**Background**

We supply pool equipment to a large DIY chain, which reopens prices every year. Owners of small and medium pools want the floor cleaned without pushing a brush or buying a robot. We need a suction pool cleaner: it hangs on the pool's hose, moves by the filter pump's flow alone, and sends the dirt to the pool's own filter.

**Goals**

- 60,000 a year, at an ex-works price of no more than €24 without hose, falling 2% a year.
- Work at 6,000 litres an hour and 0.4 bar of suction.
- Cover a track at least 330 mm wide and travel at least 2 m a minute.
- Pass grit up to 4 mm and leaf pieces up to 8 mm thick.
- Find its own way off walls and out of corners.
- Run 600 hours a season. The owner changes any part that wears out within a season, without tools.

**Constraints**

- Standing ready for use: at most 650 mm long, 480 mm wide and 430 mm high. At most 1.5 kg without hose.
- It sinks by itself and stands on the floor, in pools up to 3 m deep.
- The hose has a soft push-fit cuff for 38 mm (1½ in) pool hose, 45 mm deep. The hose must not coil up: turning it at full suction takes at most 0.3 N m.
- Loads: a 100 N pull along the hose connection; 100 N sideways there, when a hand wrings the cuff off; 15 N from a wall or ladder on whatever touches it first.
- Chlorinated water, sun, and grit in every gap. No sharp edges against a pool liner.
- The maker has injection and rubber presses, machining, sheet metal work and an assembly line, and buys castings, springs, seals, bearings and standard metal stock.

**Design reasoning**

**What the pump gives and the pool demands**

The flow is 1.67 litres a second. At 0.4 bar that is 67 W, ample for a creeping machine: at 2 m a minute it equals a push of 2,000 N. The hard cases are grit in moving parts, the hand that wrings off the hose, and the price.

**Turning flow into steps**

1. **A rubber valve drives it.** A turbine with geared wheels would steer better, but 8 mm leaves must pass its blades, and its gears and shafts need sealing against grit. A hinged flap is simpler, but its pin wears in the same grit. I choose a silicone tube with a flattened waist, which has no hinge. Its throat is 32 by 12 mm, about 270 mm², so water passes at 6 m/s. Pressure there falls by ½ × 1,000 × 6.1² = 19 kPa, which pulls the walls shut. The stopped water kicks the cleaner. Suction then reaches the outside of the waist and opens it again.

2. **The tube leans 45°.** The kick acts along the tube, so 0.71 of it points forward. At 60° only 0.50 would. At 30° the hose end would stand 378 mm ahead of the disc's centre instead of 311 mm, and its pull would tip the foot more. I expect six beats a second of 8 mm, or 2.9 m a minute.

3. **The chamber breathes past the inner pipe.** The inner pipe is 28 mm outside and the outer pipe 30.4 mm inside at its foot. That leaves 110 mm² between them, which leads through six notches in the pipe locator to the chamber round the valve.

**Holding the floor without locking on to it**

4. **A soft disc round a small foot.** A stiff skirt would lift off at every curve of the floor. A TPU disc with a 2.4 mm sheet follows it. Its edge is parted into 36 teeth that bend singly, on a 372 mm circle; upswept fins carry it to 420 mm, inside the 480 mm limit. Forty-eight holes feed water under the sheet.

5. **Two ways in for the dirt.** Arches 5 mm high at the toe and heel of the pad's sole give 700 mm² for grit on the floor. Three ports above the disc, 10 mm high and about 600 mm² together, take leaves that ride over it. The throat opens 12 mm, more than the height of either.

6. **Float and ballast keep it on its sole.** A hollow block in the rear loop lifts. The front block is hollow too, and the PP at the tube's end floats, so 45 g of steel (12 × 16 × 30 mm) sits in the front block. I estimate 80 g of weight under water, acting 29 mm ahead of the disc's centre. The sole bears to √(56.2² − 40²) = 39.5 mm. The block faces are 1.8 mm thick; at 3 m depth they see up to about 2 MPa.

**A body that drains and stays light**

7. **An open frame of two loops.** A closed shell would trap air going in and lift water coming out. The loops are I sections 34 mm wide, with 2.5 mm bands and a 3.4 mm pierced web. ABS is stiff, cheap and takes solvent cement.

8. **The chamber is a separate ABS piece.** Its long core and outside thread need a mould that opens around the tube, while the frame parts on the plane of its loops. Two tapered cement laps of 12 mm join them with no play for the beat to hammer.

**A hose that turns under suction**

9. **A plain swivel that seals on its thrust face.** A lip seal would drag and wear in grit; a stainless ball bearing costs too much. Instead, suction pulls the ABS bush's ball end, radius 30 mm, into a hollow HDPE washer. The force is about π × 18² × 0.04 = 41 N. The seat's slope turns that into 51 N on its face, and at a friction of 0.2 that makes 0.18 N m. The ball still seats when the hose cocks the pipe. Acetal is the usual bearing plastic, but chlorinated water attacks it.

10. **The outer pipe tapers without a step.** With 100 N sideways at the hose, the moment at the bush's top is 100 × 193 = 19.3 N m, and the plain bending stress 12 MPa. At the bush's edge I estimate a peak near 30 MPa.

**Getting off the walls**

11. **A free ring ahead of the disc.** The 300 mm deflector turns on the hose connector and reaches about 350 mm ahead of the disc's centre, against 210 mm for the disc. It meets any wall ahead first and rolls along it. If one spoke takes the whole 15 N, it bends at up to about 30 MPa, which PP bears only for a moment.

**Joints that survive the beat and open by hand**

12. **Moulded nuts with a ratchet.** Screws would rust or need tools. Collar, hose connector and hub nut are PP, with three turns of thread only 1 mm deep. That strips off a plain core, so the price needn't carry unscrewing moulds. Two pawls click into 36 notches and keep each nut from walking off.

**Making, at 60,000 a year**

- Every plastic piece is injection moulded in its colour, in UV-stabilised grades. Most walls carry 0.6° to 1° of draft.
- Frame: parted on the loops' plane; one side core for sleeve and cradle, one for the foot.
- Foot pad: slides form the disc's track and the ports; the soft rim strips out of its grooves.
- Disc: two halves, fed through a film in the centre hole, which is then cut out.
- Diaphragm: moulded silicone. Separate jaws form the folds, so no flash lies on them.
- Chamber and inner pipe: split cavities with cores from both ends.
- Block shells and caps, retaining ring, washer and bush: simple two-part moulds.
- Locator, outer pipe and connector: two jaws each, for groove or thread.
- Collar and hub nut: two-part moulds; the thread strips off the core.
- Deflector: two halves, parted along spokes and rim.
- Ballast: sawn from 30 × 16 mm flat bar and zinc plated.
- Bought: one EPDM O-ring, 46 × 2 mm. There are no cables.

**Assembly**

1. Put the caps in the frame, pot the ballast in the front one with epoxy, and cement on the shells.
2. Cement the chamber in from above, guided by its key.
3. Stretch the foot pad over the frame's four tongues.
4. Join diaphragm, inner pipe and retaining ring; push them up through the pad.
5. Add the locator with its O-ring, then the washer.
6. Slide the collar on the outer pipe, cement on the bush, and screw the collar home.
7. Screw on the connector, fit the deflector and tighten the hub nut.
8. Stretch the disc over the sole, from a 101 mm hole to 118 mm.

To change the diaphragm, the owner unscrews the connector, pushes the inner pipe down and draws the valve out through the pad.

**Check against the brief**

- Size: met; about 560 × 420 × 377 mm, within 650 × 480 × 430 mm.
- Mass: 1.35 kg estimated; to be weighed.
- Track: 372 mm covered; pick-up at the edge to be tested.
- Speed and flow: to be tested. The beat is an estimate.
- Grit and leaves: the opening for 8 mm leaves is met, as the 10 mm ports keep at least 8.8 mm after draft. Grit of 4 mm passes the 5 mm arches, but outside a radius of 82 mm it must first lift the disc's sheet. If it can't, the disc needs channels underneath; this and clogging are to be tested.
- Walls and corners: to be tested.
- Hose torque: 0.18 N m calculated; to be tested with grit.
- Hose cuff: met; the spigot tapers from 38.8 to 36.8 mm over 45 mm.
- Pull of 100 N: the collar's lid is pressed at about 0.6 MPa and bends at about 2.5 MPa, and the smaller cement lap alone would see 0.06 MPa; threads to be tested.
- Side load of 100 N: open, and to be tested. The peak near 30 MPa is only an estimate, against ABS's yield of about 40 MPa, and must be worked out before release; if it comes out higher, the outer pipe needs a thicker wall at the bush's top. For a lasting load I would allow 70 N.
- Ring load of 15 N: to be tested, both at a spoke, which alone would see up to about 30 MPa, and midway between two spokes, where the rim bends and twists. A stuck cleaner keeps pushing, so the spokes need deeper ribs, and the rim's stress has still to be calculated.
- Sinking and depth: the block faces bear 3 m, at about 2 MPa, and the blocks' long sides, 1.6 mm thick at the waist, at no more than 8 MPa, where ABS yields near 40 MPa; the tightness of their cemented joints, the slow sinking and the balance are to be tested. Out of the water the soft disc gives way and the cleaner tips on to its front loop.
- Season: 600 hours are 13 million beats; fold life to be tested. So is the wear of pad, disc and thrust washer, which are laid out to come off by hand.
- Changing the valve without tools: the layout needs none; to be tested, since the ratchets' click torque varies with moulding tolerance.
- Pool liner: only soft TPU rests on it, and the ring's edge is rounded to 2 mm; the sole's inner edge and the lower edges of the disc's teeth and holes are still square and must be rounded.
- Chlorine and sun: the grades are specified for both; ageing to be tested.
- Price: not costed; the €24 and the yearly 2% off must both be worked out before release. The single rubber drive, commodity plastics, plain bearings and stripped threads serve it.

design.py (build123d, millimetres) builds the pieces and their assembly, and ends with product, the parts list, where each made piece names the folder of its shop programs. Its other words: bodies: what moves as one, the first standing still; joins: how the copies of a body hold; joints: a tree, each at 0 in the pose drawn; rolls: how it runs on the floor; order: each copy with the way it comes from, and how far; show: about six seconds of the product at work; along: threaded on before the wire is fixed; limbs: a latch, tab or flap that bends as part of its piece; yearly: how many are made in a year; spec: the ratings, loads, sizes and flows of such a product. Part 1 of 2:

FILE: design.py
"""Diaphragm suction pool cleaner: the pool's pump draws water through a rubber waist, whose beat steps it over the floor."""

import math

from build123d import *


LENGTH, DISC_D, DEFLECTOR_D = 500, 420, 300
LEAN = 45  # of the tube, to the floor
TUBE_X, TUBE_Z = 9, 36  # station 0: stations (_S) run up the tube's axis from here
DISC_TURN, DEFLECTOR_TURN = 27, 106
DRAFT, CORE_DRAFT = 1, 0.6
WALL, LEAD_IN = 2.5, 0.5
RUNNING_PLAY, SLIP_PLAY, CEMENT_GAP = 0.3, 0.15, 0.05  # a side

# Moulded threads: three turns, as deep as will strip off a core. Two pawls under each thread click into a ratchet in the nut's mouth
CHAMBER_THREAD_R, HEAD_THREAD_R, NUT_THREAD_R = 27.2, 22.5, 21.8  # at the crest of the outside thread
THREAD_PITCH, THREAD_DEPTH, THREAD_CREST, THREAD_FLANK = 3, 1, 0.8, 30
THREAD_TURNS, THREAD_START, THREAD_L = 3, 5, 15.5
RATCHET_TEETH, RATCHET_H = 36, 2.5
COLLAR_PAWL = (0.5, 0.6, 45)  # grip, land and slope of the flanks: the collar's thin skirt springs oval by the grip
RING_PAWL = (0.3, 1.2, 30)  # the same, lower and gentler, so that a hand turns the stiff rings of connector and hub nut

# Foot pad
SOLE_R, SOLE_H, SOLE_ROUND, NECK_R, NECK_WALL = 59, 7.5, 2.8, 50, 4
RELIEF_W, RELIEF_H, RELIEF_RAMP = 80, 5, 10  # arches in the sole, at toe and heel: 700 mm2 for the water that sweeps the floor
RIM_Z0, RIM_Z1, RIM_DRAFT, RIM_TOP_ROUND, RIM_FOOT_ROUND = 26.5, 36.5, 2, 3.5, 2.5
RIM_OUTSIDE = [(-60.5, 25, 5), (-23, 62.5, 5), (27, 62.5, 5), (49, 54, 4.5), (53, 46.5, 2), (68, 39, 4.5)]  # one side: x, y, corner radius
HEEL_X, TOE_X, PLATE_Y = -49, 59, 51
RIM_INSIDE = [(HEEL_X, 20, 0), (-18, PLATE_Y, 0), (24, PLATE_Y, 0), (TOE_X, 34, 0)]
TONGUE_X, TONGUE_L, TONGUE_W, TONGUE_T = 3, 36, 3, 2.2  # the pad is stretched over four tongues on the edge of the frame's plate
TRACK_PLAY, BOSS_T = 0.2, 3.6
TRACK_TOP = SOLE_H + BOSS_T + 3 * TRACK_PLAY  # the lugs and posts end here, over the disc
LUG_X0, LUG_X1, LUG_Y, LUG_T = -7, 15, 61.5, 4
POST_X, POST_Y, POST_W, POST_FOOT_W, POST_FOOT_H = 57, 17, 4, 13, 3
PORT_Z, PORT_H, PORT_DEPTH = 20, 10, 35  # ports in the front of the neck take the leaves that ride over the disc
PORTS = [(0, 24), (-31, 20), (31, 20)]  # y, width

# Disc
HOLE_R, BOSS_R, BOSS_STEP = NECK_R + 0.5, 65, 1.4
BOSS_Z0 = SOLE_H + TRACK_PLAY
BOSS_Z1 = BOSS_Z0 + BOSS_T
SHEET_T, FLAT_R, CROWN_R = 2.4, 138, 150  # within these radii its underside and its top rise to the boss
FINS, NOTCH_R, NOTCH_ROUND, TOOTH_R, TOOTH_TIP_W = 36, 159.5, 3.5, 186, 5.5
FIN_ROOT_R, FIN_TIP_Z, FIN_TIP_ROUND, FIN_BELLY = 154, 28, 3.5, 70
FIN_T, FIN_DRAFT, FIN_BLEND, FIN_BLEND_R = 3.4, 1.2, 3, 170.5  # the blend fades out between FIN_BLEND_R and the tooth's tip
HOLE_GROUPS, BIG_HOLE_D, BIG_HOLE_R, SMALL_HOLE_D, HOLE_SPREAD = 6, 11, 77, 5, 16
HOLE_ROWS, LAST_HOLE_R = [(86, 91), (109, 114)], 132  # radius of a row's middle hole and of its outer two

# Frame: plate, socket and sleeve
PLATE_Z0, PLATE_Z1 = 31.5, 36
SOCKET_R, SOCKET_RIM_R, SOCKET_RIM_S, SOCKET_S, SOCKET_BLEND = 24.6, 25.3, 19, 27, 2.5
SOCKET_BORE_R, SOCKET_LAP = 21.8, 12  # the chamber's nose is cemented in over this lap
SLEEVE_R, SLEEVE_S0, SLEEVE_S1, CRADLE_S = 32, 159, 198, 93
SLEEVE_BORE_R, SLEEVE_LAP = 29.8, 12  # the chamber's band is cemented in over this lap

# Frame: the two loops. Their corners and windows lie along and across the lines of the blocks and the handle
LOOP_W, WEB_T, WINDOW_ROUND, WINDOW_DRAFT, BAND_ROUND = 34, 3.4, 4, 5, 1
REAR_BLOCK, FRONT_BLOCK, HANDLE_ANGLE = (-29, 125, 60), (191, 91, 63), 23  # x, z, angle
BLOCK_L, BLOCK_W, BLOCK_ROUND = 61, 24, 1.5
LEDGE_W, LEDGE_T = 1.4, 2.5  # the waist of each block's pocket, gripped between shell and cap
REAR_HEEL, REAR_HEEL_L, REAR_KNEE, REAR_ROOT_S = 61, 76, 36, 28
HANDLE_CROWN, HANDLE_THROAT, HANDLE_RIDGE_L = 59.5, 48.5, 132
FRONT_CHIN, FRONT_BROW, FRONT_KNEE, FRONT_ELBOW, FRONT_NECK, FRONT_ROOT_S = 47, 73, 30, 24, 37, 60
STRUT_X, STRUT_Z = 57.5, 40  # where the front loop leaves the plate
RIDGE_T, REAR_RIDGE_H, REAR_RIDGE_FROM, FRONT_RIDGE_H = 4.6, 13, 50, 4
FRONT_RIDGE_FROM, FRONT_RIDGE_TO = (140, 43), 48
REAR_WINDOWS = [[(-56.5, 10, 6), (-35, 10), (-35, -14), (-56.5, -14)], [(-56.5, -20), (-40, -20), (-36, -51), (-56.5, -46)]]
HANDLE_WINDOWS = [[(4, -4.5, 2), (57, -4.5), (57, -19), (16.5, -19)], [(63, -4.5), (104, -4.5), (104, -19), (63, -19)],
                  [(110, -4.5), (139, -4.5, 14), (146, -21.5), (121, -31.5), (110, -17)]]
FRONT_WINDOWS = [[(37.5, 43), (51, 17), (29.5, 17), (17, 50)], [(35.5, 11), (54, 11), (65, -10, 10), (35.5, -10)]]
BAR_WINDOWS = [[(72, 47), (130, 48), (130, 65.5), (98, 65)], [(137, 48), (176, 49), (178, 56), (159, 66), (137, 65.5)]]  # x, z

# Float and ballast
BALLAST_L, BALLAST_W, BALLAST_H = 12, 16, 30  # bright flat bar 30 x 16, EN 10278, cut so that under water the weight acts within the sole
BALLAST_BED, BULKHEAD_T, BULKHEAD_H = 0.3, 1.2, 10  # its pocket in the cap
BLOCK_FACE_T, SKIRT_T, SKIRT_LAP = 1.8, 1.3, 12  # the cap's skirt is cemented into the shell over this lap

# Chamber
CHAMBER_R, SHOULDER_R, CONE_S, CONE_BLEND = 27, 22.2, 62, 10
SEAM_S, SEAM_W, SEAM_H = 70, 1.4, 0.3  # the raised seam above the cone
NOSE_S, NOSE_R, NOSE_BORE_R, SEAT_L = 8, 21.4, 17.5, 9.5
SEAT_STEP, SEAT_RAMP = 0.9, 1.2  # the diaphragm's last rib springs out behind this ramp
CHAMBER_S, MOUTH_R, BAND_R = 195, 24.6, 27.7
KEY_W, KEY_H, KEY_L = 5, 1.2, 9  # on the band: it clocks the chamber in the sleeve

# Diaphragm, from its mouth upward
MOUTH_FLANGE_R, MOUTH_FLANGE_H, INLET_R, INLET_L = 20, 6, 12.5, 20
DIAPHRAGM_S = NOSE_S - MOUTH_FLANGE_H
SEAL_RIBS, SEAL_RIB_PITCH, SEAL_RIB_R, SEAL_SQUEEZE = 3, 4, 1.3, 0.8  # two seal, squeezed 14%; the third is a barb
CUFF_SQUEEZE = 0.35  # 16% of the wall between the pipe and the retaining ring
DIAPHRAGM_L, DIAPHRAGM_WALL, FOLD_WALL, OUTLET_L, OUTLET_R = 150, 2.2, 1.5, 18, 17.2
THROAT_Z, THROAT_W, THROAT_GAP = 93, 32, 12  # it passes whatever the pad lets in, and itself passes the chamber's nose
FOLD_R = 1.2  # the folds are moulded as tight as they lie when shut, so that shutting strains them little
ROUND_END = (INLET_R, INLET_R - 0.5, 9, DIAPHRAGM_WALL)  # half width, half gap, radius and wall of the folds
WAIST = [(INLET_L - 2, *ROUND_END), (44, 14, 10, 6, 2), (69, 15.4, 7.2, 2.2, 1.6), (THROAT_Z, THROAT_W / 2, THROAT_GAP / 2, FOLD_R, FOLD_WALL),
         (113, 15, 8, 3.5, 1.8), (DIAPHRAGM_L - OUTLET_L + 1, *ROUND_END)]  # the same, at each z
STIFFENERS, STIFFENER_PITCH, STIFFENER_T, STIFFENER_Z, STIFFENER_Y = 5, 5, 2.4, 100, 11
KEEPER_Z, KEEPER_H, KEEPER_BORE_R, KEEPER_LIP = 141, 5, 15.8, 0.5  # the retaining ring

# Inner pipe
INNER_R, INNER_L, INNER_BORE_R, INNER_GRIP = 14, 220, 11.4, 16
BEAD_Z, BEAD_H, BEAD_L, RIDGE_R, STOP_PLAY = 2, 0.5, 4, 15.4, 0.5  # the retaining ring slides over the ridge
INNER_S = DIAPHRAGM_S + DIAPHRAGM_L - INNER_GRIP

# Locator, O-ring and thrust washer
LOCATOR_S = INNER_S + INNER_GRIP + WALL + STOP_PLAY
LOCATOR_WALL, LOCATOR_RIBS, CUP_FLANGE_R = 2.2, 8, 26.2
DOG_W, DOG_H = 6, 1.5  # under its flange, in a notch of the chamber's mouth: the swivel can't drag it round
O_RING_BORE, O_RING_CORD, GROOVE_W, O_RING_BELOW = 46, 2, 2.8, 4  # ISO 3601 gland for a 2 mm cord
VENTS, VENT_W, VENT_R = 6, 9, 16.8
WASHER_R, WASHER_T, BALL_R = 19.6, 1.5, 30  # its seat is a ball about the journal's middle, and stays shut when the hose cocks the pipe
WASHER_S = LOCATOR_S + 2 * WALL

# Swivel: bush, collar and outer pipe
SWIVEL_S = WASHER_S + WASHER_T
BUSH_R, BUSH_FLOOR, JOURNAL_PLAY, END_PLAY, COLLAR_TOP_T = 19.8, 3, 0.25, 0.7, 2.5
BUSH_PROUD = 1.5  # its gated end stands out of the bearing, so that the scar runs free
PIPE_BORE_R = 15.2  # leaves 110 mm2 round the inner pipe, through which the chamber breathes
COLLAR_S0, COLLAR_RIM_S, COLLAR_STEP_S, COLLAR_S1 = CHAMBER_S - THREAD_L, SLEEVE_S1 + 0.5, 201.5, 217
COLLAR_SKIRT_R, COLLAR_RIM_R, COLLAR_R0, COLLAR_R1, COLLAR_RIBS = 29.4, 30.2, 26.4, 24.8, 18
BUSH_L = COLLAR_S1 - COLLAR_TOP_T - END_PLAY - SWIVEL_S
CUP_S = SWIVEL_S + BUSH_L - BUSH_PROUD
BALL_Z = math.sqrt(BALL_R**2 - (PIPE_BORE_R + LEAD_IN) ** 2)  # its centre, over the bush's foot
PIPE_S, PIPE_R0, PIPE_R1 = SWIVEL_S + BUSH_FLOOR, 17, 18.6
HEAD_S0, HEAD_S1, HEAD_R0, HEAD_R1, HEAD_BEAD_R = 294, 327, 21, 24.2, 24.6
PANELS, PANEL_W, PANEL_FROM, PANEL_R = 8, 11, 5, 22.6  # finger panels, sunk into the head and the ring above it
PILOT_R, PILOT_L = 21.2, 28  # the head reaches so far into the connector, and takes the hose's side pull off the thread

# Hose connector and hub nut
RING_R, RING_PANEL_R, RING_FLANGE_R, RING_FLANGE_T = 25.6, 24.7, 27, 3
HUB_S, HUB_H, HUB_WALL = 343, 18, 3.2
JOURNAL_R, HUB_PLAY = 24, 0.6
NUT_S = HUB_S + HUB_H + HUB_PLAY
NUT_H, NUT_R, NUT_FLANGE_R, NUT_RIBS, SPIGOT_S = 18, 24.6, 26.4, 12, 381
SPIGOT_R0, SPIGOT_R1 = 19.4, 18.4
TIP_S = LENGTH - (SOLE_R + TUBE_X) * math.cos(math.radians(LEAN)) - TUBE_Z * math.sin(math.radians(LEAN))

# Deflector
HUB_FLANGE_R, ARCH_R0, ARCH_RADIUS, SPOKE_T = 37, 30, 232, 3.2
BUMPER_W, BUMPER_T, BUMPER_Z, BUMPER_GROOVE_R = 11, 4.4, -12, 143.2
SPOKES, SPOKE_FLARE, SPOKE_BEND, SPOKE_RIB_T = 3, 10, 8, 3.8
SPOKE = [(20, -2, 10), (72, -9, 7.5), (87, 0, 7), (144, 0, 5)]  # along, aside, half width
SPOKE_RIB_ROOT = [(25, -2.5, 5.5), (29, -3.3, SPOKE_RIB_T / 2)]  # the rib flares into the hub
SPOKE_RIB_FOOT = [(25.5, 0.6), (50, 2), (72, 2.5), (90, 0), (110, -3.5), (128, -6.5)]  # radius, z of the rib's lower edge

TUBE = Pos(TUBE_X, 0, TUBE_Z) * Rot(0, 90 - LEAN, 0)
SIDE = Plane(TUBE.inverse() * Plane.XZ.location)  # the side view, in the frame's own coordinates
FLOOR = Plane(TUBE.inverse())
STANDING = (Align.CENTER, Align.CENTER, Align.MIN)


def slope(length, angle=CORE_DRAFT):
    return length * math.tan(math.radians(angle))


def outline(corners, plane=Plane.XY):
    """A face through corners (u, v) or (u, v, radius)."""
    if sum(a[0] * b[1] - a[1] * b[0] for a, b in zip(corners, corners[1:] + corners[:1])) < 0:
        corners = corners[::-1]
    with BuildSketch() as sketch:
        Polygon(*[c[:2] for c in corners], align=None)
        for u, v, radius in (c for c in corners if len(c) > 2 and c[2]):
            fillet(sketch.vertices().sort_by_distance((u, v, 0))[0], radius)
    return plane * sketch.face()


def section(corners):
    """Half the section of a round piece: corners (radius, z)."""
    return outline(corners, Plane.XZ)


def narrowing(face, top, depth, draft=DRAFT):
    """A face of the XY plane, lifted to top and drawn down by depth, with draft."""
    with BuildPart() as prism:
        extrude(face, depth, taper=draft)
        mirror(about=Plane.XY.offset(top / 2), mode=Mode.REPLACE)
    return prism.part


def both_sides(half):
    return half + [(x, -y, radius) for x, y, radius in reversed(half)]


def along(origin, u, v, radius=0):
    """A corner of the side view, u along and v across the line through origin = (x, z, angle)."""
    x, z, angle = origin
    c, s = math.cos(math.radians(angle)), math.sin(math.radians(angle))
    return x + u * c - v * s, z + u * s + v * c, radius


def on_tube(station, above, radius=0):
    return along((TUBE_X, TUBE_Z, LEAN), station, above, radius)


def grip_ribs(count, root, tip):
    """Finger ribs round a nut; root and tip: crest radius, z, width."""
    with BuildPart() as rib:
        for crest, z, width in (root, tip):
            with BuildSketch(Plane.XY.offset(z)):
                with Locations((crest - 1.4, 0)):
                    RectangleRounded(2.8, width, 0.9)
        loft(ruled=True)
    return [Rot(0, 0, 360 * k / count) * rib.part for k in range(count)]


def finger_panels(low, high):
    """The room of the flat panels round a grip; low and high: radius of the floor, z, width."""
    with BuildPart() as panel:
        for floor, z, width in (low, high):
            with BuildSketch(Plane.XY.offset(z)):
                with Locations((floor + WALL, 0)):
                    RectangleRounded(2 * WALL, width, 0.9)
        loft(ruled=True)
    return [Rot(0, 0, 360 * (k + 0.5) / PANELS) * panel.part for k in range(PANELS)]


def helical_ridge(radius, way, z):
    """A right-hand thread ridge that starts at z, in half turns. Its crest, at radius, faces out (way 1) or in (-1)."""
    flank = [(radius - way * below, THREAD_CREST / 2 + slope(below, THREAD_FLANK)) for below in (-0.3, THREAD_DEPTH + 0.4)]
    with BuildPart() as ridge:
        profile = section([(r, half) for r, half in flank] + [(r, -half) for r, half in reversed(flank)])
        sweep(profile, Edge.make_helix(THREAD_PITCH, THREAD_PITCH / 2, radius), is_frenet=True)
    return [Pos(0, 0, z + k * THREAD_PITCH / 2) * Rot(0, 0, 180 * k) * ridge.part for k in range(2 * THREAD_TURNS)]


def nut_bore(radius, height):
    """The radius of a threaded bore, at a height above its mouth, toward which it widens."""
    return radius + SLIP_PLAY + slope(THREAD_START + THREAD_TURNS * THREAD_PITCH - height, DRAFT)


def thread_cone(radius, inward):
    """A cone inside a threaded bore: both threads' crests follow it, so that the draft costs them no depth."""
    return section([(0, 0), *[(nut_bore(radius, h) - inward, h) for h in (0, THREAD_L)], (0, THREAD_L)])


def ratchet_tooth(radius, tooth, play):
    """The plan of a pawl; with play, of the notch that it rests in."""
    grip, width, flank = tooth
    tip, land = nut_bore(radius, RATCHET_H / 2) + grip + play, (width + play) / 2
    root = radius - THREAD_DEPTH - 0.6
    foot = land + slope(tip - root, 90 - flank)
    return outline([(root, -foot), (tip, -land), (tip, land), (root, foot)])


def outside_thread(radius, tooth, z):
    """The thread above z, and under it the two pawls, each with a ramp that the nut rides onto."""
    with BuildPart() as turns:
        add(helical_ridge(radius, 1, THREAD_START))
        revolve(thread_cone(radius, SLIP_PLAY), Axis.Z, mode=Mode.INTERSECT)
    with BuildPart() as pawl:
        extrude(Pos(0, 0, -0.2) * ratchet_tooth(radius, tooth, 0), RATCHET_H + 0.2)
        ramp = [(radius, RATCHET_H), (radius + 1.5, RATCHET_H), (radius + 1.5, RATCHET_H - 1.5)]
        extrude(section(ramp), 2 * WALL, both=True, mode=Mode.SUBTRACT)
    return [Pos(0, 0, z) * part for part in (turns.part, Rot(0, 0, 90) * pawl.part, Rot(0, 0, -90) * pawl.part)]


def inside_thread(radius):
    """It bears under the flanks of the outside thread."""
    flank_to_flank = THREAD_CREST + slope(THREAD_DEPTH - SLIP_PLAY, THREAD_FLANK)
    with BuildPart() as turns:
        add(helical_ridge(radius + SLIP_PLAY - THREAD_DEPTH, -1, THREAD_START - flank_to_flank))
        revolve(thread_cone(radius, THREAD_DEPTH - 0.02), Axis.Z, mode=Mode.SUBTRACT)
    return turns.part


def ratchet(radius, tooth):
    """The notches in a nut's mouth."""
    with BuildPart() as notch:
        extrude(ratchet_tooth(radius, tooth, 0.1), RATCHET_H + 0.1, taper=DRAFT)
        split(bisect_by=Plane.YZ.offset(radius - 0.2))
    return [Rot(0, 0, 360 * k / RATCHET_TEETH) * notch.part for k in range(RATCHET_TEETH)]


def plate_ends():
    """The x of the plate's heel and toe."""
    # The straight ends are crowned, for the frame's draft
    return HEEL_X - slope(RIM_INSIDE[0][1]), TOE_X + slope(RIM_INSIDE[-1][1])


def plate_outline(beyond):
    """The inner edge of the pad's rim, moved outward."""
    heel, toe = plate_ends()
    corners = both_sides(RIM_INSIDE)
    face = outline([(heel, 0), *corners[:len(RIM_INSIDE)], (toe, 0), *corners[len(RIM_INSIDE):]])
    if not beyond:
        return face
    edges = face.outer_wire().offset_2d(beyond, Kind.INTERSECTION).order_edges()
    return outline([tuple(edge @ 0)[:2] for edge in edges])


def crowned(face, top, draft):
    """A slab on the plate's underside, whose top falls to each side."""
    # The flat top falls, for the frame's draft
    eaves = top - slope(SOLE_R, draft)
    with BuildPart() as slab:
        extrude(Pos(0, 0, PLATE_Z0) * face, top - PLATE_Z0)
        roof = [(-SOLE_R, PLATE_Z0), (SOLE_R, PLATE_Z0), (SOLE_R, eaves), (0, top), (-SOLE_R, eaves)]
        extrude(outline(roof, Plane.YZ), 2 * SOLE_R, both=True, mode=Mode.INTERSECT)
    return slab.part


def tongue_plan(play):
    """A cross, whose four arms stand out of the plate."""
    with BuildSketch() as plan:
        Rectangle(3 * SOLE_R, TONGUE_L + 2 * play)
        with Locations((TONGUE_X, 0)):
            Rectangle(TONGUE_L + 2 * play, 3 * SOLE_R)
        add(plate_outline(TONGUE_W + play), mode=Mode.INTERSECT)
    return plan.face()


def tongues(play):
    """The tongues of the frame's plate; with play, their grooves in the pad."""
    return crowned(tongue_plan(play), PLATE_Z0 + TONGUE_T + play, CORE_DRAFT)


def pad_bore():
    """The water way through the pad: radius, z. It flares, so that the valve goes in and out with the pad on."""
    bore = NECK_R - NECK_WALL
    return [(0, -1), (bore + 4, -1), (bore + 3, RELIEF_H), (bore, RELIEF_H + 3), (bore - slope(RIM_Z1, DRAFT), RIM_Z1), (0, RIM_Z1)]


def make_foot_pad():
    bore = NECK_R - NECK_WALL
    with BuildPart() as pad:
        # The angular rim; its underside is drafted for the slides
        extrude(outline(both_sides(RIM_OUTSIDE), Plane.XY.offset(RIM_Z0)), RIM_Z1 - RIM_Z0, taper=RIM_DRAFT)
        fillet(pad.edges().group_by(Axis.Z)[-1], RIM_TOP_ROUND)
        fillet(pad.edges().group_by(Axis.Z)[0], RIM_FOOT_ROUND)
        underside = [(0, RIM_Z0 - 1), (2 * NECK_R, RIM_Z0 - 1), (2 * NECK_R, RIM_Z0 + 1.4), (NECK_R - 1, RIM_Z0 + 0.1), (0, RIM_Z0 + 0.1)]
        revolve(section(underside), Axis.Z, mode=Mode.SUBTRACT)
        # Sole and neck: the disc's track
        revolve(section([(0, 0), (SOLE_R, 0, SOLE_ROUND), (SOLE_R, SOLE_H - 0.4, 0.6), (NECK_R, SOLE_H), (NECK_R, RIM_Z0 + 1), (0, RIM_Z0 + 1)]), Axis.Z)
        # The arch through the sole joins the room under the disc to the suction
        foot, crown = RELIEF_W / 2, RELIEF_W / 2 - RELIEF_RAMP
        relief = [(-foot, -1), (foot, -1), (foot, 0), (crown, RELIEF_H, RELIEF_RAMP), (-crown, RELIEF_H, RELIEF_RAMP), (-foot, 0)]
        extrude(outline(relief, Plane.YZ), SOLE_R + 1, both=True, mode=Mode.SUBTRACT)
        # Lugs and posts that keep the disc down
        for side in (1, -1):
            lug = [(LUG_X0, LUG_Y - 0.3, 1), (0, LUG_Y), (LUG_X1, LUG_Y - 0.4, 1), (LUG_X1, LUG_Y - LUG_T + 0.4, 1), (WALL / 2, LUG_Y - LUG_T),
                   (WALL / 2, NECK_R - 1), (-WALL / 2, NECK_R - 1), (-WALL / 2, LUG_Y - LUG_T), (LUG_X0, LUG_Y - LUG_T + 0.3, 1)]
            extrude(outline([(c[0], side * c[1], *c[2:]) for c in lug], Plane.XY.offset(TRACK_TOP)), RIM_Z0 + RIM_FOOT_ROUND - TRACK_TOP)
            with BuildSketch(Plane.YZ.offset(bore - NECK_WALL)):
                with Locations((side * POST_Y, TRACK_TOP)):
                    Rectangle(POST_W, RIM_Z0 + 2 - TRACK_TOP, align=(Align.CENTER, Align.MIN))
                    Rectangle(POST_FOOT_W, POST_FOOT_H, align=(Align.CENTER, Align.MIN))
            extrude(amount=POST_X - bore + NECK_WALL, taper=DRAFT)
        revolve(section(pad_bore()), Axis.Z, mode=Mode.SUBTRACT)
        with BuildSketch(Plane.YZ.offset(NECK_R + 1)):
            for y, width in PORTS:
                with Locations((y, PORT_Z)):
                    RectangleRounded(width, PORT_H, 1.5)
        extrude(amount=-PORT_DEPTH, taper=DRAFT, mode=Mode.SUBTRACT)
        # Pocket for the frame's plate, with the grooves for its tongues
        add(narrowing(plate_outline(SLIP_PLAY + slope(RIM_Z1 - PLATE_Z0, DRAFT)), RIM_Z1, RIM_Z1 - PLATE_Z0), mode=Mode.SUBTRACT)
        add(tongues(SLIP_PLAY), mode=Mode.SUBTRACT)
    return pad.part


def fin_edge(inward=0):
    """The lower edge of a fin, from its tooth to its tip: radius, z."""
    return [(TOOTH_R - 1 - inward, 0.2 + inward), (DISC_D / 2 - 0.5 - inward, FIN_TIP_Z - 2 + inward / 2)]


def fin():
    """One upswept fin: a blade that blends into its tooth."""
    heel, tip = fin_edge()
    crest = (DISC_D / 2 - FIN_TIP_ROUND - 1.5, FIN_TIP_Z + FIN_TIP_ROUND - 0.3)
    top, knee = FIN_TIP_Z + 2 * FIN_TIP_ROUND, SHEET_T + 2 * FIN_BLEND
    edge = FIN_T / 2 - slope(top - knee, FIN_DRAFT)
    with BuildPart() as blade:
        for radius, blend in ((FIN_ROOT_R - 1, FIN_BLEND), (FIN_BLEND_R, FIN_BLEND), (TOOTH_R - 1, 0.4), (DISC_D / 2 + 1, 0.4)):
            foot = FIN_T / 2 + blend
            with BuildSketch(Plane.YZ.offset(radius)):
                with BuildLine():
                    for side in (1, -1):
                        flank = Line((side * edge, top), (side * FIN_T / 2, knee))
                        TangentArc(flank @ 1, (side * foot, SHEET_T - 0.3), tangent=flank % 1)
                    Polyline((foot, SHEET_T - 0.3), (foot + 0.1, 0.1), (-foot - 0.1, 0.1), (-foot, SHEET_T - 0.3))
                    Line((edge, top), (-edge, top))
                make_face()
        loft(ruled=True)
        with BuildSketch(Plane.XZ):
            with BuildLine():
                Polyline(crest, (FIN_ROOT_R, SHEET_T - 0.6), (FIN_ROOT_R, heel[1]), heel)
                RadiusArc(heel, tip, -FIN_BELLY)
                ThreePointArc(tip, (DISC_D / 2 - 0.9, FIN_TIP_Z + 2.3), crest)
            make_face()
        extrude(amount=FIN_T + FIN_BLEND, both=True, mode=Mode.INTERSECT)
    return blade.part


def make_disc():
    pitch = 360 / FINS
    holes = [(BIG_HOLE_R, 180 / HOLE_GROUPS, BIG_HOLE_D), (LAST_HOLE_R, 0, SMALL_HOLE_D)]
    for middle, outer in HOLE_ROWS:
        holes += [(middle, 0, SMALL_HOLE_D), (outer, HOLE_SPREAD, SMALL_HOLE_D), (outer, -HOLE_SPREAD, SMALL_HOLE_D)]
    with BuildPart() as disc:
        with BuildSketch(Plane.XZ):
            with BuildLine():
                boss = Polyline((SOLE_R + 1, BOSS_Z0), (HOLE_R, BOSS_Z0), (HOLE_R + slope(BOSS_T), BOSS_Z1), (BOSS_R, BOSS_Z1), (BOSS_R + 0.4, BOSS_Z1 - BOSS_STEP))
                skirt = Polyline((FLAT_R, 0), (TOOTH_R, 0), (TOOTH_R, SHEET_T), (CROWN_R, SHEET_T))
                for end in (0, 1):
                    TangentArc(skirt @ end, boss @ end, tangent=(-1, 0))
            make_face()
        revolve(axis=Axis.Z)
        fillet(disc.edges().group_by(Axis.Z)[-1], 0.6)
        # Notches part the edge into teeth, each with its fin
        mouth = TOOTH_R * math.sin(math.radians(pitch / 2)) - TOOTH_TIP_W / 2
        flare = mouth / (TOOTH_R - NOTCH_R)
        notch = outline([(NOTCH_R, 0, NOTCH_ROUND), (TOOTH_R + 2, -mouth - 2 * flare), (TOOTH_R + 2, mouth + 2 * flare)])
        extrude([Rot(0, 0, pitch * (k + 0.5)) * notch for k in range(FINS)], BOSS_Z1, mode=Mode.SUBTRACT)
        blade = fin()
        with PolarLocations(0, FINS):
            add(blade)
        # Holes that feed the film of water under the disc
        with BuildSketch(Plane.XY.offset(-1)):
            for radius, angle, d in holes:
                with PolarLocations(radius, HOLE_GROUPS, angle):
                    Circle(d / 2)
        extrude(amount=BOSS_Z1 + 1, mode=Mode.SUBTRACT)
    return disc.part


def nose_radius(station):
    return NOSE_R - slope(SOCKET_S - station)


def band_radius(station):
    return BAND_R + slope(station - SLEEVE_S0)


def tube_room():
    """The room in the frame that the chamber and the collar's skirt take: radius, station."""
    lap, floor, cradle = SOCKET_S - SOCKET_LAP, SLEEVE_S0 + SLEEVE_LAP, CHAMBER_R + SEAM_H + SLIP_PLAY - 0.05
    return [(nose_radius(lap) + CEMENT_GAP, lap), (NOSE_R + CEMENT_GAP, SOCKET_S - 0.4), (NOSE_R + 0.4, SOCKET_S), (SHOULDER_R + SLIP_PLAY, SOCKET_S),
            (cradle, CONE_S), (BAND_R + CEMENT_GAP, CRADLE_S), (BAND_R + CEMENT_GAP, SLEEVE_S0 - 1), (band_radius(floor - LEAD_IN) + CEMENT_GAP, floor - LEAD_IN),
            (band_radius(floor) + LEAD_IN, floor), (SLEEVE_BORE_R, floor), (SLEEVE_BORE_R + slope(SLEEVE_S1 - floor), SLEEVE_S1 - LEAD_IN), (SLEEVE_BORE_R + 0.7, SLEEVE_S1)]


def chamber_key(play, reach):
    """The key on the chamber's band, pointed to find its way; with play, its keyway in the sleeve. z is the station."""
    top, half = SLEEVE_S0 + SLEEVE_LAP, KEY_W / 2 + play
    tip = top - KEY_L - 2 * play
    face = [(-1, tip), (1, tip), (half, tip + 2), (half, top + play), (-half, top + play), (-half, tip + 2)]
    with BuildPart() as key:
        extrude(outline(face, Plane.YZ.offset(CHAMBER_R - 1)), BAND_R + reach - CHAMBER_R + 1)
    return key.part


def block_face(inset):
    """The outline of a block, moved inward."""
    with BuildSketch() as face:
        RectangleRounded(BLOCK_L - 2 * inset, BLOCK_W - 2 * inset, max(BLOCK_ROUND - inset / 2, 0.5))
    return face.face()


def block_waist(z):
    """How far the skirt of a block's cap lies inside the block's outline, at z from the frame's middle plane."""
    return LEDGE_W + slope(LOOP_W / 2, DRAFT) + slope(LEDGE_T / 2 - z)


def block_half(play):
    """Half a block, from the frame's ledge outward; with play, its pocket."""
    return narrowing(block_face(-play), LOOP_W / 2, (LOOP_W - LEDGE_T) / 2)


def loop_side():
    """One side of both loops, drawn in the side view. They are I sections: two bands, and a web with windows."""
    side, end = BLOCK_W / 2 + WALL, BLOCK_L / 2 + WALL
    handle = (*along(REAR_BLOCK, end + 1, side)[:2], HANDLE_ANGLE)
    top, bottom, buried = SLEEVE_S1 - 1.2, SLEEVE_S0 + 1.2, SOCKET_R / 2
    rear = [along(REAR_BLOCK, -REAR_HEEL, -REAR_HEEL_L), along(REAR_BLOCK, -REAR_HEEL, side, 10), along(handle, 0, 0, 12),
            on_tube(top, HANDLE_CROWN, 22), on_tube(top, buried), on_tube(bottom, buried), on_tube(bottom, HANDLE_THROAT, 12),
            along(REAR_BLOCK, end, -side, 6), along(REAR_BLOCK, -REAR_KNEE, -side, 6), on_tube(REAR_ROOT_S, buried)]
    front = [(STRUT_X / 2, RIM_Z0), (STRUT_X, RIM_Z0), (STRUT_X, STRUT_Z, 4), along(FRONT_BLOCK, -FRONT_CHIN, -side, 8),
             along(FRONT_BLOCK, FRONT_BROW, -side, 15), on_tube(top, -FRONT_NECK, 6), on_tube(top, -buried), on_tube(bottom, -buried),
             on_tube(bottom, 1 - FRONT_NECK, 8), along(FRONT_BLOCK, FRONT_ELBOW, side, 9), along(FRONT_BLOCK, -FRONT_KNEE, side, 4),
             on_tube(FRONT_ROOT_S, -buried), on_tube(NOSE_S, -buried / 3)]
    loops = [outline(rear), outline(front)]
    rear_ridge = [along(REAR_BLOCK, -REAR_RIDGE_FROM, side - 1), along(handle, -REAR_RIDGE_H / 3, REAR_RIDGE_H, 14),
                  along(handle, HANDLE_RIDGE_L, -1), along(handle, 0.3, -1, 11)]
    front_ridge = [FRONT_RIDGE_FROM, along(FRONT_BLOCK, -FRONT_CHIN - FRONT_RIDGE_H * 0.6, -side - FRONT_RIDGE_H, 11),
                   along(FRONT_BLOCK, FRONT_RIDGE_TO, 1 - side), along(FRONT_BLOCK, 0.6 - FRONT_CHIN, 1 - side, 7)]
    windows = [(REAR_BLOCK, REAR_WINDOWS), (handle, HANDLE_WINDOWS), (FRONT_BLOCK, FRONT_WINDOWS), ((0, 0, 0), BAR_WINDOWS)]

    with BuildSketch() as recesses:
        for loop in loops:
            add(offset(loop, -WALL, mode=Mode.PRIVATE))
        for x, z, angle in (REAR_BLOCK, FRONT_BLOCK):
            with Locations((x, z)):
                RectangleRounded(2 * end, 2 * side + 0.6, WALL, rotation=angle, mode=Mode.SUBTRACT)
    with BuildPart() as hollows:
        for face in recesses.faces():
            add(narrowing(face, LOOP_W / 2, (LOOP_W - WEB_T) / 2))
        # The cradle under the chamber stays
        cradle = [(SOCKET_S - 1, 0), (SOCKET_S - 1, -SHOULDER_R - 3), (CONE_S, -CHAMBER_R - 3), (CRADLE_S + 5, -CHAMBER_R - 3), (CRADLE_S + 5, 0)]
        tube_axis = Axis((TUBE_X, TUBE_Z, 0), Vector(1, 0, 0).rotate(Axis.Z, LEAN))
        revolve(outline([on_tube(*corner) for corner in cradle]), tube_axis, mode=Mode.SUBTRACT)
    with BuildPart() as half:
        for loop in loops:
            extrude(loop, LOOP_W / 2, taper=DRAFT)
        fillet(half.edges().group_by(Axis.Z)[-1], BAND_ROUND)
        add(hollows.part, mode=Mode.SUBTRACT)
        for ridge in (rear_ridge, front_ridge):
            extrude(outline(ridge), RIDGE_T / 2)
        for line, group in windows:
            for window in group:
                face = outline([along(line, u, v, *(radius or [WINDOW_ROUND])) for u, v, *radius in window])
                add(narrowing(face, WEB_T, WEB_T, WINDOW_DRAFT), mode=Mode.SUBTRACT)
        for x, z, angle in (REAR_BLOCK, FRONT_BLOCK):
            with Locations(Location((x, z), angle)):
                add(block_half(SLIP_PLAY), mode=Mode.SUBTRACT)
                add(narrowing(block_face(block_waist(LEDGE_T) - SLIP_PLAY), LEDGE_T, LEDGE_T, 2 * DRAFT), mode=Mode.SUBTRACT)
    return half.part


def socket():
    """The socket's barrel. Its foot blends into the plate at the heel and the sides."""
    root = PLATE_Z1 - slope(SOCKET_R + 2 * SOCKET_BLEND, DRAFT) - 0.1
    with BuildPart() as barrel:
        with BuildSketch(FLOOR.offset(PLATE_Z0 + 1)):
            with Locations((TUBE_X, 0)):
                Rectangle(4 * SOCKET_R, 2 * (SOCKET_R + 2 * SOCKET_BLEND))
        extrude(amount=root - PLATE_Z0 - 1)
        Cylinder(SOCKET_R, 4 * SOCKET_R)
        split(bisect_by=FLOOR.offset(PLATE_Z0 + 1), keep=Keep.TOP)
        fillet([e for e in barrel.edges().filter_by(GeomType.ELLIPSE) if FLOOR.to_local_coords(e @ 0.5).Z > root - 0.1], SOCKET_BLEND)
        split(bisect_by=Plane.XY.offset(SOCKET_RIM_S - 2 * SOCKET_BLEND), keep=Keep.BOTTOM)
        Cylinder(SOCKET_R, SOCKET_S - 1, align=STANDING)
    return barrel.part


def make_frame():
    """Built along the tube's axis, so that z is the station."""
    lap, below = SOCKET_S - SOCKET_LAP, -2 * SOCKET_R
    sleeve = [(0, SLEEVE_S0 - 0.8), (SLEEVE_R - 0.8, SLEEVE_S0), (SLEEVE_R, SLEEVE_S0 + 0.8),
              (SLEEVE_R, SLEEVE_S1 - 0.6), (SLEEVE_R - 0.6, SLEEVE_S1), (0, SLEEVE_S1)]
    rim = [(0, SOCKET_RIM_S - 1.2), (SOCKET_RIM_R - 1.2, SOCKET_RIM_S - 1.2), (SOCKET_RIM_R, SOCKET_RIM_S),
           (SOCKET_RIM_R, SOCKET_S - 1), (SHOULDER_R + 0.6, SOCKET_S), (0, SOCKET_S)]
    bore = [(0, below), (SOCKET_BORE_R + slope(lap - below), below), (SOCKET_BORE_R, lap), *tube_room(), (0, SLEEVE_S1)]
    with BuildPart() as frame:
        add(SIDE * loop_side())
        mirror(about=Plane.XZ)
        revolve(section(sleeve), Axis.Z)
        revolve(section(rim), Axis.Z)
        add(FLOOR * crowned(plate_outline(0), PLATE_Z1, DRAFT))
        add(FLOOR * tongues(0))
        add(socket())
        split(bisect_by=FLOOR.offset(PLATE_Z0), keep=Keep.TOP)
        revolve(section(bore), Axis.Z, mode=Mode.SUBTRACT)
        add(chamber_key(SLIP_PLAY, KEY_H + LEAD_IN), mode=Mode.SUBTRACT)
    return frame.part


def make_block_shell():
    """A cup. Cemented over the skirt of a cap, through a waisted pocket of the frame, it makes the float or seals in the ballast."""
    with BuildPart() as shell:
        add(block_half(0))
        fillet(shell.edges().group_by(Axis.Z)[-1], 0.5)
        bore = Pos(0, 0, LEDGE_T / 2) * block_face(block_waist(-LEDGE_T / 2) - CEMENT_GAP)
        extrude(bore, (LOOP_W - LEDGE_T) / 2 - BLOCK_FACE_T, taper=CORE_DRAFT, mode=Mode.SUBTRACT)
        chamfer(shell.faces().sort_by(Axis.Z)[0].inner_wires()[0].edges(), 0.3)
    return shell.part


def cap_room():
    """The inside of a block's cap: its inset at the skirt's end, the z of that end, and the z of its floor."""
    end = -LEDGE_T / 2 - SKIRT_LAP
    return block_waist(end) + SKIRT_T, end, LOOP_W / 2 - BLOCK_FACE_T


def ballast_place():
    """The ballast lies at the lower end of the cap, on its floor."""
    inset, end, floor = cap_room()
    return Pos(inset + slope(floor - end) + BALLAST_BED + (BALLAST_L - BLOCK_L) / 2, 0, floor - BALLAST_H / 2)


def make_block_cap():
    """Its skirt reaches through the frame into the shell. A bulkhead makes a pocket, in which the front one's ballast is potted."""
    inset, end, floor = cap_room()
    with BuildPart() as cap:
        add(block_half(0))
        fillet(cap.edges().group_by(Axis.Z)[-1], 0.5)
        add(narrowing(block_face(block_waist(LEDGE_T / 2)), LEDGE_T / 2, LEDGE_T / 2 - end, CORE_DRAFT))
        chamfer(cap.edges().group_by(Axis.Z)[0], 0.4)
        extrude(Pos(0, 0, end) * block_face(inset), floor - end, taper=CORE_DRAFT, mode=Mode.SUBTRACT)
        with BuildSketch() as bulkhead:
            with Locations((ballast_place().position.X + (BALLAST_L + BULKHEAD_T) / 2 + BALLAST_BED, 0)):
                Rectangle(BULKHEAD_T, BLOCK_W - 2 * inset + 1)
        add(narrowing(bulkhead.face(), floor, BULKHEAD_H, CORE_DRAFT))
    return cap.part


def make_ballast():
    with BuildPart() as ballast:
        Box(BALLAST_L, BALLAST_W, BALLAST_H)
    return ballast.part


def chamber_bore(station):
    return MOUTH_R + slope(station - CHAMBER_S + O_RING_BELOW)


def locator_dog(play):
    """The locator's dog; with play, its notch in the chamber's mouth. z is the station."""
    with BuildPart() as dog:
        with Locations((0, MOUTH_R - 1, CHAMBER_S - DOG_H - play)):
            Box(DOG_W + 2 * play, CUP_FLANGE_R - MOUTH_R + 0.8 + 4 * play, DOG_H + WALL / 2, align=(Align.CENTER, Align.MIN, Align.MIN))
    return dog.part


def make_chamber():
    """The closed room round the diaphragm; z is the station. Nose and band are cemented into the frame, and the collar screws onto its mouth."""
    root, neck, seat, behind = CHAMBER_THREAD_R - THREAD_DEPTH, COLLAR_S0 - 1, NOSE_S + SEAT_L, NOSE_BORE_R + SEAT_STEP
    band, band_top = SLEEVE_S0 + LEAD_IN, SLEEVE_S0 + SLEEVE_LAP
    nose = [(nose_radius(NOSE_S) - LEAD_IN, NOSE_S), (nose_radius(NOSE_S + LEAD_IN), NOSE_S + LEAD_IN), (NOSE_R, SOCKET_S), (SHOULDER_R, SOCKET_S)]
    seam = [(CHAMBER_R, SEAM_S - SEAM_W / 2), (CHAMBER_R + SEAM_H, SEAM_S - SEAM_W / 4), (CHAMBER_R + SEAM_H, SEAM_S + SEAM_W / 4), (CHAMBER_R, SEAM_S + SEAM_W / 2)]
    outside = [*nose, (CHAMBER_R, CONE_S, CONE_BLEND), *seam, (CHAMBER_R, band), (band_radius(band + 1), band + 1), (band_radius(band_top), band_top),
               (CHAMBER_R, band_top + 1), (CHAMBER_R, neck - 1), (root, neck), (root, CHAMBER_S)]
    inside = [(MOUTH_R + LEAD_IN, CHAMBER_S), (chamber_bore(CHAMBER_S - 1.5), CHAMBER_S - 1.5), (chamber_bore(CONE_S), CONE_S, 30),
              (behind + slope(SOCKET_S - seat), SOCKET_S + 1, 5), (behind, seat + SEAT_RAMP),
              (NOSE_BORE_R, seat), (NOSE_BORE_R + slope(SEAT_L - 2 * LEAD_IN), NOSE_S + 2 * LEAD_IN), (NOSE_BORE_R + LEAD_IN, NOSE_S)]
    with BuildPart() as chamber:
        revolve(section(outside + inside), Axis.Z)
        add(outside_thread(CHAMBER_THREAD_R, COLLAR_PAWL, COLLAR_S0))
        add(chamber_key(0, KEY_H))
        add(locator_dog(SLIP_PLAY), mode=Mode.SUBTRACT)
    return chamber.part


def lens(half_width, half_gap, fold):
    """Two shallow arcs that meet in two tight folds."""
    centre = half_width - fold
    crown = (centre**2 + half_gap**2 - fold**2) / (2 * (half_gap - fold))
    x, y = centre * crown / (crown - fold), fold * (crown - half_gap) / (crown - fold)
    with BuildSketch() as face:
        with BuildLine():
            for side in (1, -1):
                ThreePointArc((side * x, -side * y), (side * half_width, 0), (side * x, side * y))
                ThreePointArc((side * x, side * y), (0, side * half_gap), (-side * x, side * y))
        make_face()
    return face.face()


def waist(share):
    """The diaphragm's flattened middle: its passage and a share of its wall, which is thinner in the folds."""
    with BuildPart() as tube:
        for z, half_width, half_gap, fold, fold_wall in WAIST:
            with BuildSketch(Plane.XY.offset(z)):
                add(lens(half_width + share * fold_wall, half_gap + share * DIAPHRAGM_WALL, fold + share * fold_wall))
        loft()
    return tube.part


def pipe_bead(radius, z):
    """The bead on the inner pipe whose end stands at z, and its groove in the diaphragm: radius, z."""
    crest, back = radius + BEAD_H, z + BEAD_Z + BEAD_L
    return [(radius, z + BEAD_Z), (crest, back - 1), (crest, back), (radius, back)]


def make_diaphragm():
    """The valve. Fast flow shuts its waist; suction in the chamber, and its own spring, open it again."""
    outlet, pipe, seat = DIAPHRAGM_L - OUTLET_L, DIAPHRAGM_L - INNER_GRIP, NOSE_BORE_R + SEAL_SQUEEZE - SEAL_RIB_R
    mouth = [(0, 0), (MOUTH_FLANGE_R - 2.5, 0), (MOUTH_FLANGE_R, MOUTH_FLANGE_H / 2, 1), (MOUTH_FLANGE_R, MOUTH_FLANGE_H),
             (seat, MOUTH_FLANGE_H), (seat, INLET_L + 1, 1), (0, INLET_L + 1)]
    mouth_bore = [(0, 0), (INLET_R + 1.5, 0), (INLET_R + 0.3, 1.5), (INLET_R + 0.3, INLET_L - 2), (INLET_R - 1, INLET_L - 1), (0, INLET_L - 1)]
    cuff = [(0, outlet), (OUTLET_R, outlet, 1), (OUTLET_R, KEEPER_Z), (KEEPER_BORE_R, KEEPER_Z), (KEEPER_BORE_R, KEEPER_Z + KEEPER_H),
            (KEEPER_BORE_R + KEEPER_LIP, KEEPER_Z + KEEPER_H), (KEEPER_BORE_R + KEEPER_LIP, KEEPER_Z + KEEPER_H + 1), (RIDGE_R, DIAPHRAGM_L), (0, DIAPHRAGM_L)]
    grip = INNER_R - CUFF_SQUEEZE
    cuff_bore = [(0, outlet), (INLET_R - 1, outlet), (INLET_R + 0.5, outlet + 1), (INLET_R + 0.5, pipe), (grip, pipe), *pipe_bead(grip, pipe),
                 (grip, DIAPHRAGM_L - 1), (INNER_R + LEAD_IN, DIAPHRAGM_L), (0, DIAPHRAGM_L)]
    with BuildPart() as stiffeners:
        rib = [(STIFFENER_Z, -STIFFENER_Y, 3), (outlet + 0.5, -OUTLET_R), (outlet + 0.5, OUTLET_R), (STIFFENER_Z, STIFFENER_Y, 3)]
        for k in range(STIFFENERS):
            plane = Plane(origin=((k - (STIFFENERS - 1) / 2) * STIFFENER_PITCH, 0, 0), x_dir=(0, 0, 1), z_dir=(1, 0, 0))
            extrude(outline(rib, plane), STIFFENER_T / 2, both=True)
        Cylinder(OUTLET_R - 0.6, DIAPHRAGM_L, align=STANDING, mode=Mode.INTERSECT)
    with BuildPart() as diaphragm:
        add(waist(1))
        revolve(section(mouth), Axis.Z)
        with Locations(*[(0, 0, MOUTH_FLANGE_H + SEAL_RIB_PITCH * (k + 1) - 0.5) for k in range(SEAL_RIBS)]):
            Torus(seat - 0.2, SEAL_RIB_R + 0.2)
        revolve(section(cuff), Axis.Z)
        add(stiffeners.part)
        add(waist(0), mode=Mode.SUBTRACT)
        revolve(section(mouth_bore), Axis.Z, mode=Mode.SUBTRACT)
        revolve(section(cuff_bore), Axis.Z, mode=Mode.SUBTRACT)
    return diaphragm.part


def make_retaining_ring():
    """Slid down the pipe last, into the diaphragm's groove behind the pipe's bead, it keeps the cuff from spreading."""
    outer, low, high = OUTLET_R + 0.1, 0.1, KEEPER_H - 0.1
    with BuildPart() as ring:
        revolve(section([(KEEPER_BORE_R, low, 0.4), (outer, low, 0.4), (outer, high, 0.4), (KEEPER_BORE_R, high, 0.4)]), Axis.Z)
    return ring.part


def make_inner_pipe():
    """Its ridge stops the diaphragm, and itself stops under the locator."""
    mouth = INNER_BORE_R + slope(INNER_L / 2)
    ridge = [(INNER_R, INNER_GRIP), (RIDGE_R, INNER_GRIP + 0.2, 0.3), (RIDGE_R, INNER_GRIP + WALL - 0.2, 0.3), (INNER_R, INNER_GRIP + WALL)]
    outside = [(INNER_R - 0.3, 0), (INNER_R, 0.6), *pipe_bead(INNER_R, 0), *ridge, (INNER_R, INNER_L - 0.6), (INNER_R - 0.3, INNER_L)]
    inside = [(mouth, INNER_L), (INNER_BORE_R, INNER_L / 2), (mouth, 0)]
    with BuildPart() as pipe:
        revolve(section(outside + inside), Axis.Z)
    return pipe.part


def cup_radius(station):
    """The bearing bore of the locator."""
    return BUSH_R + JOURNAL_PLAY + slope(station - SWIVEL_S)

def make_pipe_locator():
    """The swivel's bearing; z is the station. It also centres the inner pipe, and lets suction through to the outside of the diaphragm."""
    pilot, guide, groove = MOUTH_R - SLIP_PLAY - 0.1, INNER_R + RUNNING_PLAY, O_RING_BORE / 2
    floor, flange, top = WASHER_S - WALL, CHAMBER_S + WALL, CUP_S
    low, high = (CHAMBER_S - O_RING_BELOW + side * GROOVE_W / 2 for side in (-1, 1))
    land, sleeve = low - 2, cup_radius(top) + LOCATOR_WALL
    outside = [(guide + LEAD_IN, LOCATOR_S), (RIDGE_R + 0.4, LOCATOR_S), (RIDGE_R + 0.8, floor), (cup_radius(floor) + LOCATOR_WALL, floor, 1.5),
               (cup_radius(land) + LOCATOR_WALL, land), (pilot - 0.3, land), (pilot, low), (groove, low), (groove, high), (pilot, high), (pilot, CHAMBER_S),
               (CUP_FLANGE_R, CHAMBER_S), (CUP_FLANGE_R, flange), (sleeve + slope(top - flange), flange), (sleeve, top, 0.5)]
    inside = [(cup_radius(top), top, 0.5), (cup_radius(WASHER_S), WASHER_S, 0.3), (guide, WASHER_S), (guide + 0.05, LOCATOR_S + LEAD_IN)]
    with BuildPart() as locator:
        revolve(section(outside + inside), Axis.Z)
        add(locator_dog(0))
        # Ribs bear in the chamber's bore, behind the lower end of the bearing
        add(grip_ribs(LOCATOR_RIBS, (chamber_bore(floor) - SLIP_PLAY - 0.1, floor + 1.5, 1.9), (pilot - 0.05, land + 1.8, 2.5)))
        with BuildSketch(Plane.XY.offset(LOCATOR_S)):
            with PolarLocations(0, VENTS // 2, angular_range=180):
                Rectangle(3 * VENT_R, VENT_W)
            Circle(VENT_R, mode=Mode.INTERSECT)
        extrude(amount=WASHER_S - LOCATOR_S, mode=Mode.SUBTRACT)
    return locator.part


def make_o_ring():
    with BuildPart() as ring:
        Torus((O_RING_BORE + O_RING_CORD) / 2, O_RING_CORD / 2)
    return ring.part


def make_thrust_washer():
    """Its wide face lies down on the locator; the swivel runs, and seals, in its hollow seat."""
    high = WASHER_T + BALL_Z - math.sqrt(BALL_R**2 - (WASHER_R - 0.6) ** 2)
    with BuildPart() as washer:
        revolve(section([(VENT_R, 0), (WASHER_R, 0, 0.4), (WASHER_R, high), (VENT_R, high)]), Axis.Z)
        with Locations((0, 0, WASHER_T + BALL_Z)):
            Sphere(BALL_R, mode=Mode.SUBTRACT)
    return washer.part


def pipe_radius(station):
    return PIPE_R0 + (PIPE_R1 - PIPE_R0) * (station - PIPE_S) / (HEAD_S0 - PIPE_S)


def make_swivel_bush():
    """The swivel's journal, cemented over the outer pipe's foot. Its ball runs on the thrust washer; the collar bears on its top when the hose pulls."""
    ball_top, mouth = BALL_Z - math.sqrt(BALL_R**2 - BUSH_R**2), pipe_radius(SWIVEL_S + BUSH_L) + CEMENT_GAP
    top = BUSH_R + slope(BUSH_L - ball_top)
    with BuildPart() as bush:
        with BuildSketch(Plane.XZ):
            with BuildLine():
                ball = RadiusArc((PIPE_BORE_R + LEAD_IN, 0), (BUSH_R, ball_top), -BALL_R)
                Polyline(ball @ 1, (top, BUSH_L - 0.3), (top - 0.3, BUSH_L), (mouth + 0.3, BUSH_L), (mouth, BUSH_L - 0.3),
                         (PIPE_R0 + CEMENT_GAP, BUSH_FLOOR), (PIPE_BORE_R + 0.05, BUSH_FLOOR), (PIPE_BORE_R, 0), ball @ 0)
            make_face()
        revolve(axis=Axis.Z)
    return bush.part


def make_collar():
    """The hand nut: it clamps the locator on the chamber, and keeps the bush in against the hose's pull."""
    rim, step, top = (station - COLLAR_S0 for station in (COLLAR_RIM_S, COLLAR_STEP_S, COLLAR_S1))
    mouth, shoulder, ceiling = nut_bore(CHAMBER_THREAD_R, LEAD_IN), THREAD_L + WALL, top - COLLAR_TOP_T
    eye, guide = pipe_radius(COLLAR_S1) + 2 * RUNNING_PLAY, cup_radius(CUP_S) + LOCATOR_WALL + SLIP_PLAY - slope(BUSH_PROUD)
    outside = [(COLLAR_SKIRT_R - slope(rim), 0, 0.3), (COLLAR_SKIRT_R, rim), (COLLAR_RIM_R, rim, 0.4), (COLLAR_RIM_R, step, 0.8), (COLLAR_R0, step), (COLLAR_R1, top, 1.2)]
    inside = [(eye, top, 0.5), (eye + 0.05, ceiling, 0.3), (guide, ceiling, 0.6), (guide + slope(ceiling - shoulder), shoulder, 0.6),
              (nut_bore(CHAMBER_THREAD_R, shoulder), shoulder, 0.5), (mouth, LEAD_IN), (mouth + 0.4, 0)]
    with BuildPart() as collar:
        revolve(section(outside + inside), Axis.Z)
        add(ratchet(CHAMBER_THREAD_R, COLLAR_PAWL), mode=Mode.SUBTRACT)
        add(inside_thread(CHAMBER_THREAD_R))
        add(grip_ribs(COLLAR_RIBS, (COLLAR_R0 + 2, step - 1, 4.2), (COLLAR_R1 + 1.5, top - 0.8, 3.4)))
    return collar.part


def make_outer_pipe():
    """One taper from its foot to the head, with no step where the bending is greatest."""
    head, bead, root = HEAD_S0 - PIPE_S, HEAD_S1 - PIPE_S, HEAD_THREAD_R - THREAD_DEPTH
    thread, top, bore = bead + THREAD_L, bead + PILOT_L, PIPE_BORE_R + slope(head)
    outside = [(PIPE_R0 - 0.3, 0), (pipe_radius(PIPE_S + 0.4), 0.4), (PIPE_R1, head, 0.8), (HEAD_R0, head, 0.8), (HEAD_R1, bead - WALL),
               (HEAD_BEAD_R, bead - WALL, 0.3), (HEAD_BEAD_R, bead), (root, bead), (root, thread), (PILOT_R, thread + 0.3),
               (PILOT_R - slope(top - thread, DRAFT), top - LEAD_IN), (PILOT_R - 0.6, top)]
    inside = [(PILOT_R - 1.6, top), (PILOT_R - 1.6 - slope(PILOT_L + WALL), bead - WALL), (HEAD_R0 - WALL, head + WALL, 0.8), (bore, head + WALL, 0.8), (PIPE_BORE_R, 0)]
    with BuildPart() as pipe:
        revolve(section(outside + inside), Axis.Z)
        add(finger_panels((HEAD_R0 + 0.5, head + PANEL_FROM, PANEL_W), (PANEL_R, bead - WALL - 0.5, PANEL_W - 1)), mode=Mode.SUBTRACT)
        add(outside_thread(HEAD_THREAD_R, RING_PAWL, bead))
    return pipe.part


def make_hose_connector():
    """From below: the panelled ring that screws on the head, the deflector's journal, the hub nut's thread, the hose spigot."""
    hub, nut, spigot, tip = (station - HEAD_S1 for station in (HUB_S, NUT_S, SPIGOT_S, TIP_S))
    mouth, root, guide = nut_bore(HEAD_THREAD_R, LEAD_IN), NUT_THREAD_R - THREAD_DEPTH, PILOT_R + SLIP_PLAY
    outside = [(RING_R, 0, 0.5), (RING_R + 0.7, hub - RING_FLANGE_T), (RING_FLANGE_R, hub - RING_FLANGE_T, 0.5), (RING_FLANGE_R, hub),
               (JOURNAL_R, hub), (JOURNAL_R - slope(nut - hub), nut - slope(JOURNAL_R - root), 0.3), (root, nut),
               (root, spigot - LEAD_IN), (root - LEAD_IN, spigot), (SPIGOT_R0, spigot), (SPIGOT_R1, tip, 1.5)]
    inside = [(SPIGOT_R1 - 2.6, tip, 0.5), (SPIGOT_R0 - 2.6, spigot - WALL, 0.8), (root - 2.8, spigot - WALL - 1, 0.8), (root - 2.5, nut - WALL, 0.8),
              (guide - slope(nut - THREAD_L - 3, DRAFT), nut - WALL - 1, 0.8), (guide, THREAD_L + 0.5), (nut_bore(HEAD_THREAD_R, THREAD_L), THREAD_L - 0.5),
              (mouth, LEAD_IN), (mouth + 0.4, 0)]
    with BuildPart() as connector:
        revolve(section(outside + inside), Axis.Z)
        add(finger_panels((RING_PANEL_R, 0, PANEL_W + 0.5), (RING_PANEL_R + 0.3, hub - RING_FLANGE_T - 0.5, PANEL_W)), mode=Mode.SUBTRACT)
        add(ratchet(HEAD_THREAD_R, RING_PAWL), mode=Mode.SUBTRACT)
        add(inside_thread(HEAD_THREAD_R))
        add(outside_thread(NUT_THREAD_R, RING_PAWL, nut))
    return connector.part


def arch(radius):
    """The height of a spoke's top over the foot of the hub."""
    return HUB_H - ARCH_RADIUS + math.sqrt(ARCH_RADIUS**2 - max(radius - ARCH_R0, 0) ** 2)


def spoke(rows):
    """The plan of a cranked spoke, from rows (along, aside, half width)."""
    bends = [0] + [SPOKE_BEND] * (len(rows) - 2) + [0]
    left, right = ([(u, v + side * half, bend) for (u, v, half), bend in zip(rows, bends)] for side in (1, -1))
    return outline(left + right[::-1])


def make_deflector():
    """A ring on three arched spokes of T section; it rolls along walls and steers the cleaner out of corners."""
    outer, bore = DEFLECTOR_D / 2, JOURNAL_R + RUNNING_PLAY
    inner, low, high, groove = outer - BUMPER_W, BUMPER_Z - BUMPER_T / 2, BUMPER_Z + BUMPER_T / 2, BUMPER_GROOVE_R
    edge = inner + 2.5
    hub = [(bore + LEAD_IN, 0), (bore + HUB_WALL, 0, 0.6), (bore + HUB_WALL + 0.3, HUB_H - 1), (bore + 2, HUB_H), (bore, HUB_H), (bore + slope(HUB_H), LEAD_IN)]
    bumper = [(inner, low, 1.6), (groove - 1, low, 0.6), (groove, low + 1.1, 0.4), (groove + 1, low, 0.6), (outer, low, 2), (outer, high, 2), (inner, high, 1.6)]
    with BuildSketch() as plan:
        Circle(outer)
        Circle(inner + 1, mode=Mode.SUBTRACT)
        Circle(HUB_FLANGE_R)
        with PolarLocations(0, SPOKES):
            add(spoke(SPOKE))
        for radius in (HUB_FLANGE_R, inner + 1):
            fillet([v for v in plan.vertices() if abs(math.hypot(v.X, v.Y) - radius) < 1e-3], SPOKE_FLARE)
    with BuildPart() as rib:
        add(narrowing(spoke(SPOKE_RIB_ROOT + [(u, v, SPOKE_RIB_T / 2) for u, v, _ in SPOKE[1:]]), HUB_H, HUB_H - low))
        rib_side = SPOKE_RIB_FOOT + [(r, arch(r) - SPOKE_T / 3) for r, _ in reversed(SPOKE_RIB_FOOT)]
        extrude(section(rib_side), HUB_FLANGE_R, both=True, mode=Mode.INTERSECT)
    with BuildPart() as deflector:
        with BuildSketch(Plane.XZ):
            with BuildLine():
                for drop in (0, SPOKE_T):
                    flat = Line((bore + 1, HUB_H - drop), (ARCH_R0, HUB_H - drop))
                    TangentArc(flat @ 1, (edge, arch(edge) - drop * 0.9), tangent=(1, 0))
                Line((bore + 1, HUB_H), (bore + 1, HUB_H - SPOKE_T))
                Line((edge, arch(edge)), (edge, arch(edge) - SPOKE_T * 0.9))
            make_face()
        revolve(axis=Axis.Z)
        extrude(plan.sketch, 2 * HUB_H, both=True, mode=Mode.INTERSECT)
        revolve(section(hub), Axis.Z)
        revolve(section(bumper), Axis.Z)
        with PolarLocations(0, SPOKES):
            add(rib.part)
    return deflector.part
